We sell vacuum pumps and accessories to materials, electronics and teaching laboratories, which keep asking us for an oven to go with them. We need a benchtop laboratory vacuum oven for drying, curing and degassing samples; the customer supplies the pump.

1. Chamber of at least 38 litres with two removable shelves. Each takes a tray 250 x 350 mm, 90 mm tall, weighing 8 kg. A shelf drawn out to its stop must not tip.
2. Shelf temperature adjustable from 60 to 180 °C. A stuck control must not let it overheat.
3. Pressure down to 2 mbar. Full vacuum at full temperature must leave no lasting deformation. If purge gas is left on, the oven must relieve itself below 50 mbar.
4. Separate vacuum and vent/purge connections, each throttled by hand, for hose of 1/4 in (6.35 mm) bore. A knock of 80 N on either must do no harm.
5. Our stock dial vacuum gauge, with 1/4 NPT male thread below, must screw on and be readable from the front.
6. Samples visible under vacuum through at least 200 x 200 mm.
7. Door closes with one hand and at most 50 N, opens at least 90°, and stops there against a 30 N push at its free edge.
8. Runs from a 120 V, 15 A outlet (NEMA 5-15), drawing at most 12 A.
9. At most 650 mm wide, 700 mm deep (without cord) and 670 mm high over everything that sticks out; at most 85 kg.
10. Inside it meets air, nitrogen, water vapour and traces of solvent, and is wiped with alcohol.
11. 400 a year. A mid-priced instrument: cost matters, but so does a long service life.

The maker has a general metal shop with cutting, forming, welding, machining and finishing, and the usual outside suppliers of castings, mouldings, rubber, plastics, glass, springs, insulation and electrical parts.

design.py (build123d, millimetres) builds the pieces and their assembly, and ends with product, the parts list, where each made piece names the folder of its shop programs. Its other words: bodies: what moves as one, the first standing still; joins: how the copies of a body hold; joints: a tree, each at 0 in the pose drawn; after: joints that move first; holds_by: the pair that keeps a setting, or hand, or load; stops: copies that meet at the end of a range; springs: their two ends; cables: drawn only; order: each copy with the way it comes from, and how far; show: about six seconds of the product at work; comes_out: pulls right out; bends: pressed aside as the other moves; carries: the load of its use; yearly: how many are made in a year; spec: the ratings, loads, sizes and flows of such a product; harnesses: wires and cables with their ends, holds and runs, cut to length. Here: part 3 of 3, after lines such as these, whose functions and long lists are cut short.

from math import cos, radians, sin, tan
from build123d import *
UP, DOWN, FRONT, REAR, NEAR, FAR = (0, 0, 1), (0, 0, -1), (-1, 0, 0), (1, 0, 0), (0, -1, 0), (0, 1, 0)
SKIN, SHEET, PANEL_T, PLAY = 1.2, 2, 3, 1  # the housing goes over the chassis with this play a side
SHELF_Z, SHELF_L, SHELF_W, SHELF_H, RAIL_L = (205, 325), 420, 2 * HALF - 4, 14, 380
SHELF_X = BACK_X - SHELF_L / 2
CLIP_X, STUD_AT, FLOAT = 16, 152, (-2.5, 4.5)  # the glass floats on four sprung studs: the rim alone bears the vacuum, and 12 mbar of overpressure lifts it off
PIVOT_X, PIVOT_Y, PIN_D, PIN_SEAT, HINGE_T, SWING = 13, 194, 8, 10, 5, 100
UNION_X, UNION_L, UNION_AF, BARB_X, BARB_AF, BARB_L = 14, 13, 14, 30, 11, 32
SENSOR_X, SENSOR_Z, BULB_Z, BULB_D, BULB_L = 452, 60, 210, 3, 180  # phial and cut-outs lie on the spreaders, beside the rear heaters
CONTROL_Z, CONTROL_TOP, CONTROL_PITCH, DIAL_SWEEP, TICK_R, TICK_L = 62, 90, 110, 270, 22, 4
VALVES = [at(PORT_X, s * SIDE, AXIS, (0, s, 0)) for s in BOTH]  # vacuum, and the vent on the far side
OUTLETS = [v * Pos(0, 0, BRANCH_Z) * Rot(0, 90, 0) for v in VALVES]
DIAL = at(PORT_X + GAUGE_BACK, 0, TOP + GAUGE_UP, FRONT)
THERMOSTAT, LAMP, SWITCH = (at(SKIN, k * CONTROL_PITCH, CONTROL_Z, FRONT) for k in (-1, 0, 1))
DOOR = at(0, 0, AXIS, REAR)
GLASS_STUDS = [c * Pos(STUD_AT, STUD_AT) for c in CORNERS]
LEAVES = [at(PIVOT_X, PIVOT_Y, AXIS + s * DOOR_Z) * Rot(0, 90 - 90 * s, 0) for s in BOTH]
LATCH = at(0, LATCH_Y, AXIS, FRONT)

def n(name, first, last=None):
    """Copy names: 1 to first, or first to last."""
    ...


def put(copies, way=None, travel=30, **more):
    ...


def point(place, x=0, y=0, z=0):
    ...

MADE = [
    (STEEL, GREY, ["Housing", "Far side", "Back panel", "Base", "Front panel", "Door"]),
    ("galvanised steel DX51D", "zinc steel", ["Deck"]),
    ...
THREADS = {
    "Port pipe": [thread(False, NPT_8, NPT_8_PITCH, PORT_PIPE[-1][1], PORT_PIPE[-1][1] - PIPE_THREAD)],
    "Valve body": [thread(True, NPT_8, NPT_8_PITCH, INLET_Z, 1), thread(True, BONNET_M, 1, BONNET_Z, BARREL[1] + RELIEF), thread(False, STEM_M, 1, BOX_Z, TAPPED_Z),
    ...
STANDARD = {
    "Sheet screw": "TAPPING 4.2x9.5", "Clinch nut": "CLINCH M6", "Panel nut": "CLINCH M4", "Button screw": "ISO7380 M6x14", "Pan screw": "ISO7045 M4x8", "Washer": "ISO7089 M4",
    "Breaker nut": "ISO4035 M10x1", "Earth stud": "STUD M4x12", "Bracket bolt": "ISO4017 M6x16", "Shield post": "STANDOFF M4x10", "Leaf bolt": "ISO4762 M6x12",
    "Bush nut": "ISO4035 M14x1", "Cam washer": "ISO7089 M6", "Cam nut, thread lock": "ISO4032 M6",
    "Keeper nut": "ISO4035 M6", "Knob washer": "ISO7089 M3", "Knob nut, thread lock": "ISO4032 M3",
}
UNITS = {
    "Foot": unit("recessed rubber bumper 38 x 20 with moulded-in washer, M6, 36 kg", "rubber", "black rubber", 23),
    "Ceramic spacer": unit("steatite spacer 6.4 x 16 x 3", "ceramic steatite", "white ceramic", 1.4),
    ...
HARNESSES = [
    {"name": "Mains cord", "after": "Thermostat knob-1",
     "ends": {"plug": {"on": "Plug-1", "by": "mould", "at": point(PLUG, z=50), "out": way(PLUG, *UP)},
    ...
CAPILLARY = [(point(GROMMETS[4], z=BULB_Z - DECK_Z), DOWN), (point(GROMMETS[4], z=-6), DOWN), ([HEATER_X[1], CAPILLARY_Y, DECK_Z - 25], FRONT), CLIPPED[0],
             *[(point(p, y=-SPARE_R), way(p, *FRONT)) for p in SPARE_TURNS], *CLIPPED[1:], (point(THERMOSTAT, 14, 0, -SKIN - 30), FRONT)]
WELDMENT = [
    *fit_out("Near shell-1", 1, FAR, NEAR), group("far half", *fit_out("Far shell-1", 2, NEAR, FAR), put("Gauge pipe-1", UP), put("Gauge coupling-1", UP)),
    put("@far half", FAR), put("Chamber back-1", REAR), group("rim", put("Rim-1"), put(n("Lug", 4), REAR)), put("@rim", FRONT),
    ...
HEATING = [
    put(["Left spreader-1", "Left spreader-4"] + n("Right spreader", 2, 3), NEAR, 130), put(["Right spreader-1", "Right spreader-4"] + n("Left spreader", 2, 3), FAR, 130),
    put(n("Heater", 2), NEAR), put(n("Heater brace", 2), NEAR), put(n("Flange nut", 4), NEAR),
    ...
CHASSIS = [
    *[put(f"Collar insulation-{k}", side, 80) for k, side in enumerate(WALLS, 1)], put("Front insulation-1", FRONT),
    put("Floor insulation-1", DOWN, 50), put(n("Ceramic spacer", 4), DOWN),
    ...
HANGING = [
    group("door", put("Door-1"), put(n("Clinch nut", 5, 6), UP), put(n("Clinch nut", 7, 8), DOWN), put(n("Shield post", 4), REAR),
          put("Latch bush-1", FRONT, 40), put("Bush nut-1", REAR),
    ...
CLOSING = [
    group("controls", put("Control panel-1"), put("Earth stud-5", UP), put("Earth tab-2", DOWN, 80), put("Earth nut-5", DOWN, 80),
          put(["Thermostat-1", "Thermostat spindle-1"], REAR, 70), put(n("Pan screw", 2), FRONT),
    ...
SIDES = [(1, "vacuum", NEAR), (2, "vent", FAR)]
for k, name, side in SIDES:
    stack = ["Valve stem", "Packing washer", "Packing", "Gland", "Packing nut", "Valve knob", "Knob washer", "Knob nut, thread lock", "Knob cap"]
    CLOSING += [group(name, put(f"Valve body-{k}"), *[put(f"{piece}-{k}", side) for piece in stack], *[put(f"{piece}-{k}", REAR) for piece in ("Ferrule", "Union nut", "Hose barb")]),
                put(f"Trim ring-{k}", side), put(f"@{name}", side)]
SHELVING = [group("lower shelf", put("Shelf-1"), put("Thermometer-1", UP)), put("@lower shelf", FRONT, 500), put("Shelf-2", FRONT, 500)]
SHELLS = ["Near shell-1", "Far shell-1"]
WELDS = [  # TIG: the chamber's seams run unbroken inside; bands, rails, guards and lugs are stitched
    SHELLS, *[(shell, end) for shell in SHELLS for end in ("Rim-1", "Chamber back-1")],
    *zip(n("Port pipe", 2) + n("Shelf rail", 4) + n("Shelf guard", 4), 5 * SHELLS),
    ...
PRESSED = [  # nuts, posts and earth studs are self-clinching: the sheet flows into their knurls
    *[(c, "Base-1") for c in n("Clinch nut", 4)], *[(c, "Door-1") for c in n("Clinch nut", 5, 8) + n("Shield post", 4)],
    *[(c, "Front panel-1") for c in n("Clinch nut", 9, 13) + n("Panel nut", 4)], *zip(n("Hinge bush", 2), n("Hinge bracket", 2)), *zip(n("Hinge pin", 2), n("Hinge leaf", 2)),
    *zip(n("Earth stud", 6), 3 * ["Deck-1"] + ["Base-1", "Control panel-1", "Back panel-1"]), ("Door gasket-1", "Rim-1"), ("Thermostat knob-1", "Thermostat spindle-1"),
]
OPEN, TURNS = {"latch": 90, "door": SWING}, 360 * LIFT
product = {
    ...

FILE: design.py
    "pieces": {
        **{name: {"folder": name.lower().replace(" ", "_"), "material": material, "finish": finish, **({"threads": THREADS[name]} if name in THREADS else {})}
           for material, finish, names in MADE for name in names},
        **{name: {"bought": size} for name, size in STANDARD.items()}, **UNITS},
    "bodies": {
        "cabinet": ["Base-1"],
        "door": ["Door-1", "Safety shield-1", "Latch bush-1", "Bush nut-1", "Wave washer-1", *n("Clinch nut", 5, 8), *n("Shield post", 4), *n("Washer", 4),
                 *n("Pan screw", 3, 6), *n("Hinge leaf", 2), *n("Hinge pin", 2), *n("Leaf bolt", 4), *n("Glass spring", 4)],
        "glass": ["Window glass-1", *n("Glass pad", 8), *n("Glass clip", 4), *n("Guide stud", 4), *n("Stud washer", 4), *n("Pan screw", 7, 10)],
        "handle": ["Latch spindle-1", "T handle-1", "Shim-1", "Latch cam-1", "Cam washer-1", "Cam nut, thread lock-1"],
        **{f"{name} stem": [f"{piece}-{k}" for piece in ("Valve stem", "Valve knob", "Knob washer", "Knob nut, thread lock", "Knob cap")] for k, name, _ in SIDES},
        "dial": ["Thermostat spindle-1", "Thermostat knob-1"], "rocker": ["Rocker-1"], "pointer": ["Gauge pointer-1"],
        "lower shelf": ["Shelf-1", "Thermometer-1"], "upper shelf": ["Shelf-2"]},
    "joins": [
        *[[*pair, "weld"] for pair in WELDS], *[[*pair, "press"] for pair in PRESSED],
        *[[c, "Deck-1", "snap"] for c in n("Grommet", 7) + ["Cord bush-1"]], ["Power switch-1", "Control panel-1", "snap"],
        *[[c, "Thermostat phial-1", "clamp"] for c in n("Phial clip", 2)], *[[c, "Window glass-1", "clamp"] for c in n("Glass pad", 8)],
        *[[f"Glass clip-{k // 2 + 1}", pad, "clamp"] for k, pad in enumerate(n("Glass pad", 8))],  # pushed on, squeezing the pads by a sixth
        *[[f"Knob cap-{k}", f"Valve knob-{k}", "glue"] for k in (1, 2)], ["T handle-1", "Latch spindle-1", "overmould"], ["Thermometer-1", "Shelf-1", "rests"],
        ["Back insulation-1", "Back panel-1", "glue"], *[[c, "Front insulation-1", "glue"] for c in n("Collar insulation", 4)],  # water-glass cement
        ["Trim ring-1", "Housing-1", "glue"], ["Trim ring-2", "Far side-1", "glue"], ["Gauge ring-1", "Housing-1", "glue"],  # silicone adhesive
        *[[f"Ferrule-{k}", f"Hose barb-{k}", "crimp"] for k in (1, 2)]],
    "bends": [["Door gasket-1", "Window glass-1"]],
    "joints": [
        {"name": "door", "type": "hinge", "on": "cabinet", "moves": "door", "at": point(LEAVES[0]), "axis": DOWN, "range": [0, SWING], "after": {"latch": 90}, "holds_by": "hand"},
        {"name": "latch", "type": "hinge", "on": "door", "moves": "handle", "at": point(LATCH), "axis": FRONT, "range": [0, 90], "holds_by": ["Wave washer-1", "Latch cam-1"]},
        {"name": "float", "type": "slide", "on": "door", "moves": "glass", "at": point(DOOR), "axis": REAR, "range": FLOAT, "holds_by": "load"},  # vacuum draws it in about 3
        *[{"name": name, "type": "screw", "on": "cabinet", "moves": f"{name} stem", "at": point(VALVES[k - 1]), "axis": side, "pitch": 1, "range": [0, TURNS],
           "holds_by": [f"Packing-{k}", f"Valve stem-{k}"]} for k, name, side in SIDES],
        {"name": "thermostat", "type": "hinge", "on": "cabinet", "moves": "dial", "at": point(THERMOSTAT), "axis": REAR, "range": [0, DIAL_SWEEP]},
        {"name": "power", "type": "hinge", "on": "cabinet", "moves": "rocker", "at": point(SWITCH, z=1.1), "axis": UP, "range": [0, 16]},
        {"name": "reading", "type": "hinge", "on": "cabinet", "moves": "pointer", "at": point(DIAL), "axis": FRONT, "range": [0, DIAL_SWEEP], "holds_by": "load"},
        *[{"name": name, "type": "slide", "on": "cabinet", "moves": name, "at": [SHELF_X, 0, z], "axis": FRONT, "range": [0, 500], "after": OPEN, "comes_out": True}
          for name, z in zip(("lower shelf", "upper shelf"), SHELF_Z)]],
    "stops": [
        {"joint": "door", "at": SWING, "between": ["Leaf bolt-1", "Hinge bracket-1"]},
        *[{"joint": "latch", "at": angle, "between": ["Latch cam-1", "Door-1"]} for angle in (0, 90)],
        {"joint": "float", "at": FLOAT[0], "between": ["Guide stud-1", "Door-1"]}, {"joint": "float", "at": FLOAT[1], "between": ["Stud washer-1", "Door-1"]},
        *[{"joint": name, "at": turns, "between": [f"Valve stem-{k}", f"{stop}-{k}"]} for k, name, _ in SIDES for turns, stop in ((0, "Valve body"), (TURNS, "Packing washer"))],
        *[{"joint": name, "at": 0, "between": [f"Shelf-{k}", "Chamber back-1"]} for k, name in ((1, "lower shelf"), (2, "upper shelf"))]],
    "springs": [{"copy": f"Glass spring-{k}", "from": ["door", point(p, z=SHEET)], "to": ["glass", point(p, z=CLIP_X)]} for k, p in enumerate(GLASS_STUDS, 1)],
    "cables": [{"d": BULB_D, "finish": "white fabric", "through": [["cabinet", *stop] for stop in CAPILLARY]}],
    "harnesses": HARNESSES,
    "order": WELDMENT + HEATING + CHASSIS + SHELVING + HANGING + CLOSING + [put(n("Cord tie", 2), in_place="tied")],
    "show": [
        {"move": {"latch": 90}, "seconds": 0.5}, {"move": {"door": SWING}, "seconds": 1}, {"move": {"upper shelf": 180}, "seconds": 0.5}, {"move": {"upper shelf": 0}, "seconds": 0.5},
        {"move": {"door": 0}, "seconds": 1}, {"move": {"latch": 0}, "seconds": 0.5}, {"move": {"vacuum": TURNS, "reading": 260, "float": 2.5}, "seconds": 1.2}, {"move": {"vacuum": 0}, "seconds": 0.6},
        {"move": {"power": 16, "thermostat": 180}, "seconds": 0.6}, {"light": True, "seconds": 0.6}],
    "carries": [{"on": [shelf], "newtons": 100} for shelf in n("Shelf", 2)],
    "spec": {
        "volts": 120, "watts": 1100, "mbar": 1.3, "range_c": [50, 200], "bake_c": 200, "grams": 76000, "hot": {heater: 330 for heater in n("Heater", 4)},
        "vacuum": SHELLS + ["Chamber back-1", "Rim-1", "Window glass-1", "Gauge pipe-1", "Gauge coupling-1", *n("Port pipe", 2), *n("Valve body", 2)],
        "wetted": ["Door gasket-1", *n("Shelf", 2), *n("Shelf rail", 4), *n("Shelf guard", 4), *n("Valve stem", 2), *n("Packing washer", 2), *n("Packing", 2), *n("Ferrule", 2), *n("Hose barb", 2)],
        "meets": ["air", "N2", "water vapour"],
        "mates": [*[[c, "1/8 NPT"] for c in n("Port pipe", 2)], ["Gauge coupling-1", "1/4 NPT"], *[[c, "hose barb 6.35"] for c in n("Hose barb", 2)]],
        "loads": [{"in": "Far shell-1", "bar": -1}, {"joint": "latch", "newtons": 120}, {"on": "Valve knob-1", "newtons": 100, "way": DOWN}],
        "flows": [{"of": "air", "bar": -1, "in": point(VALVES[k - 1], z=-60), "out": point(OUTLETS[k - 1], z=BARB_X + BARB_L - 2),
                   "open": {name: TURNS}, "shut": {name: 0}, "bore": 3} for k, name, _ in SIDES]},
}
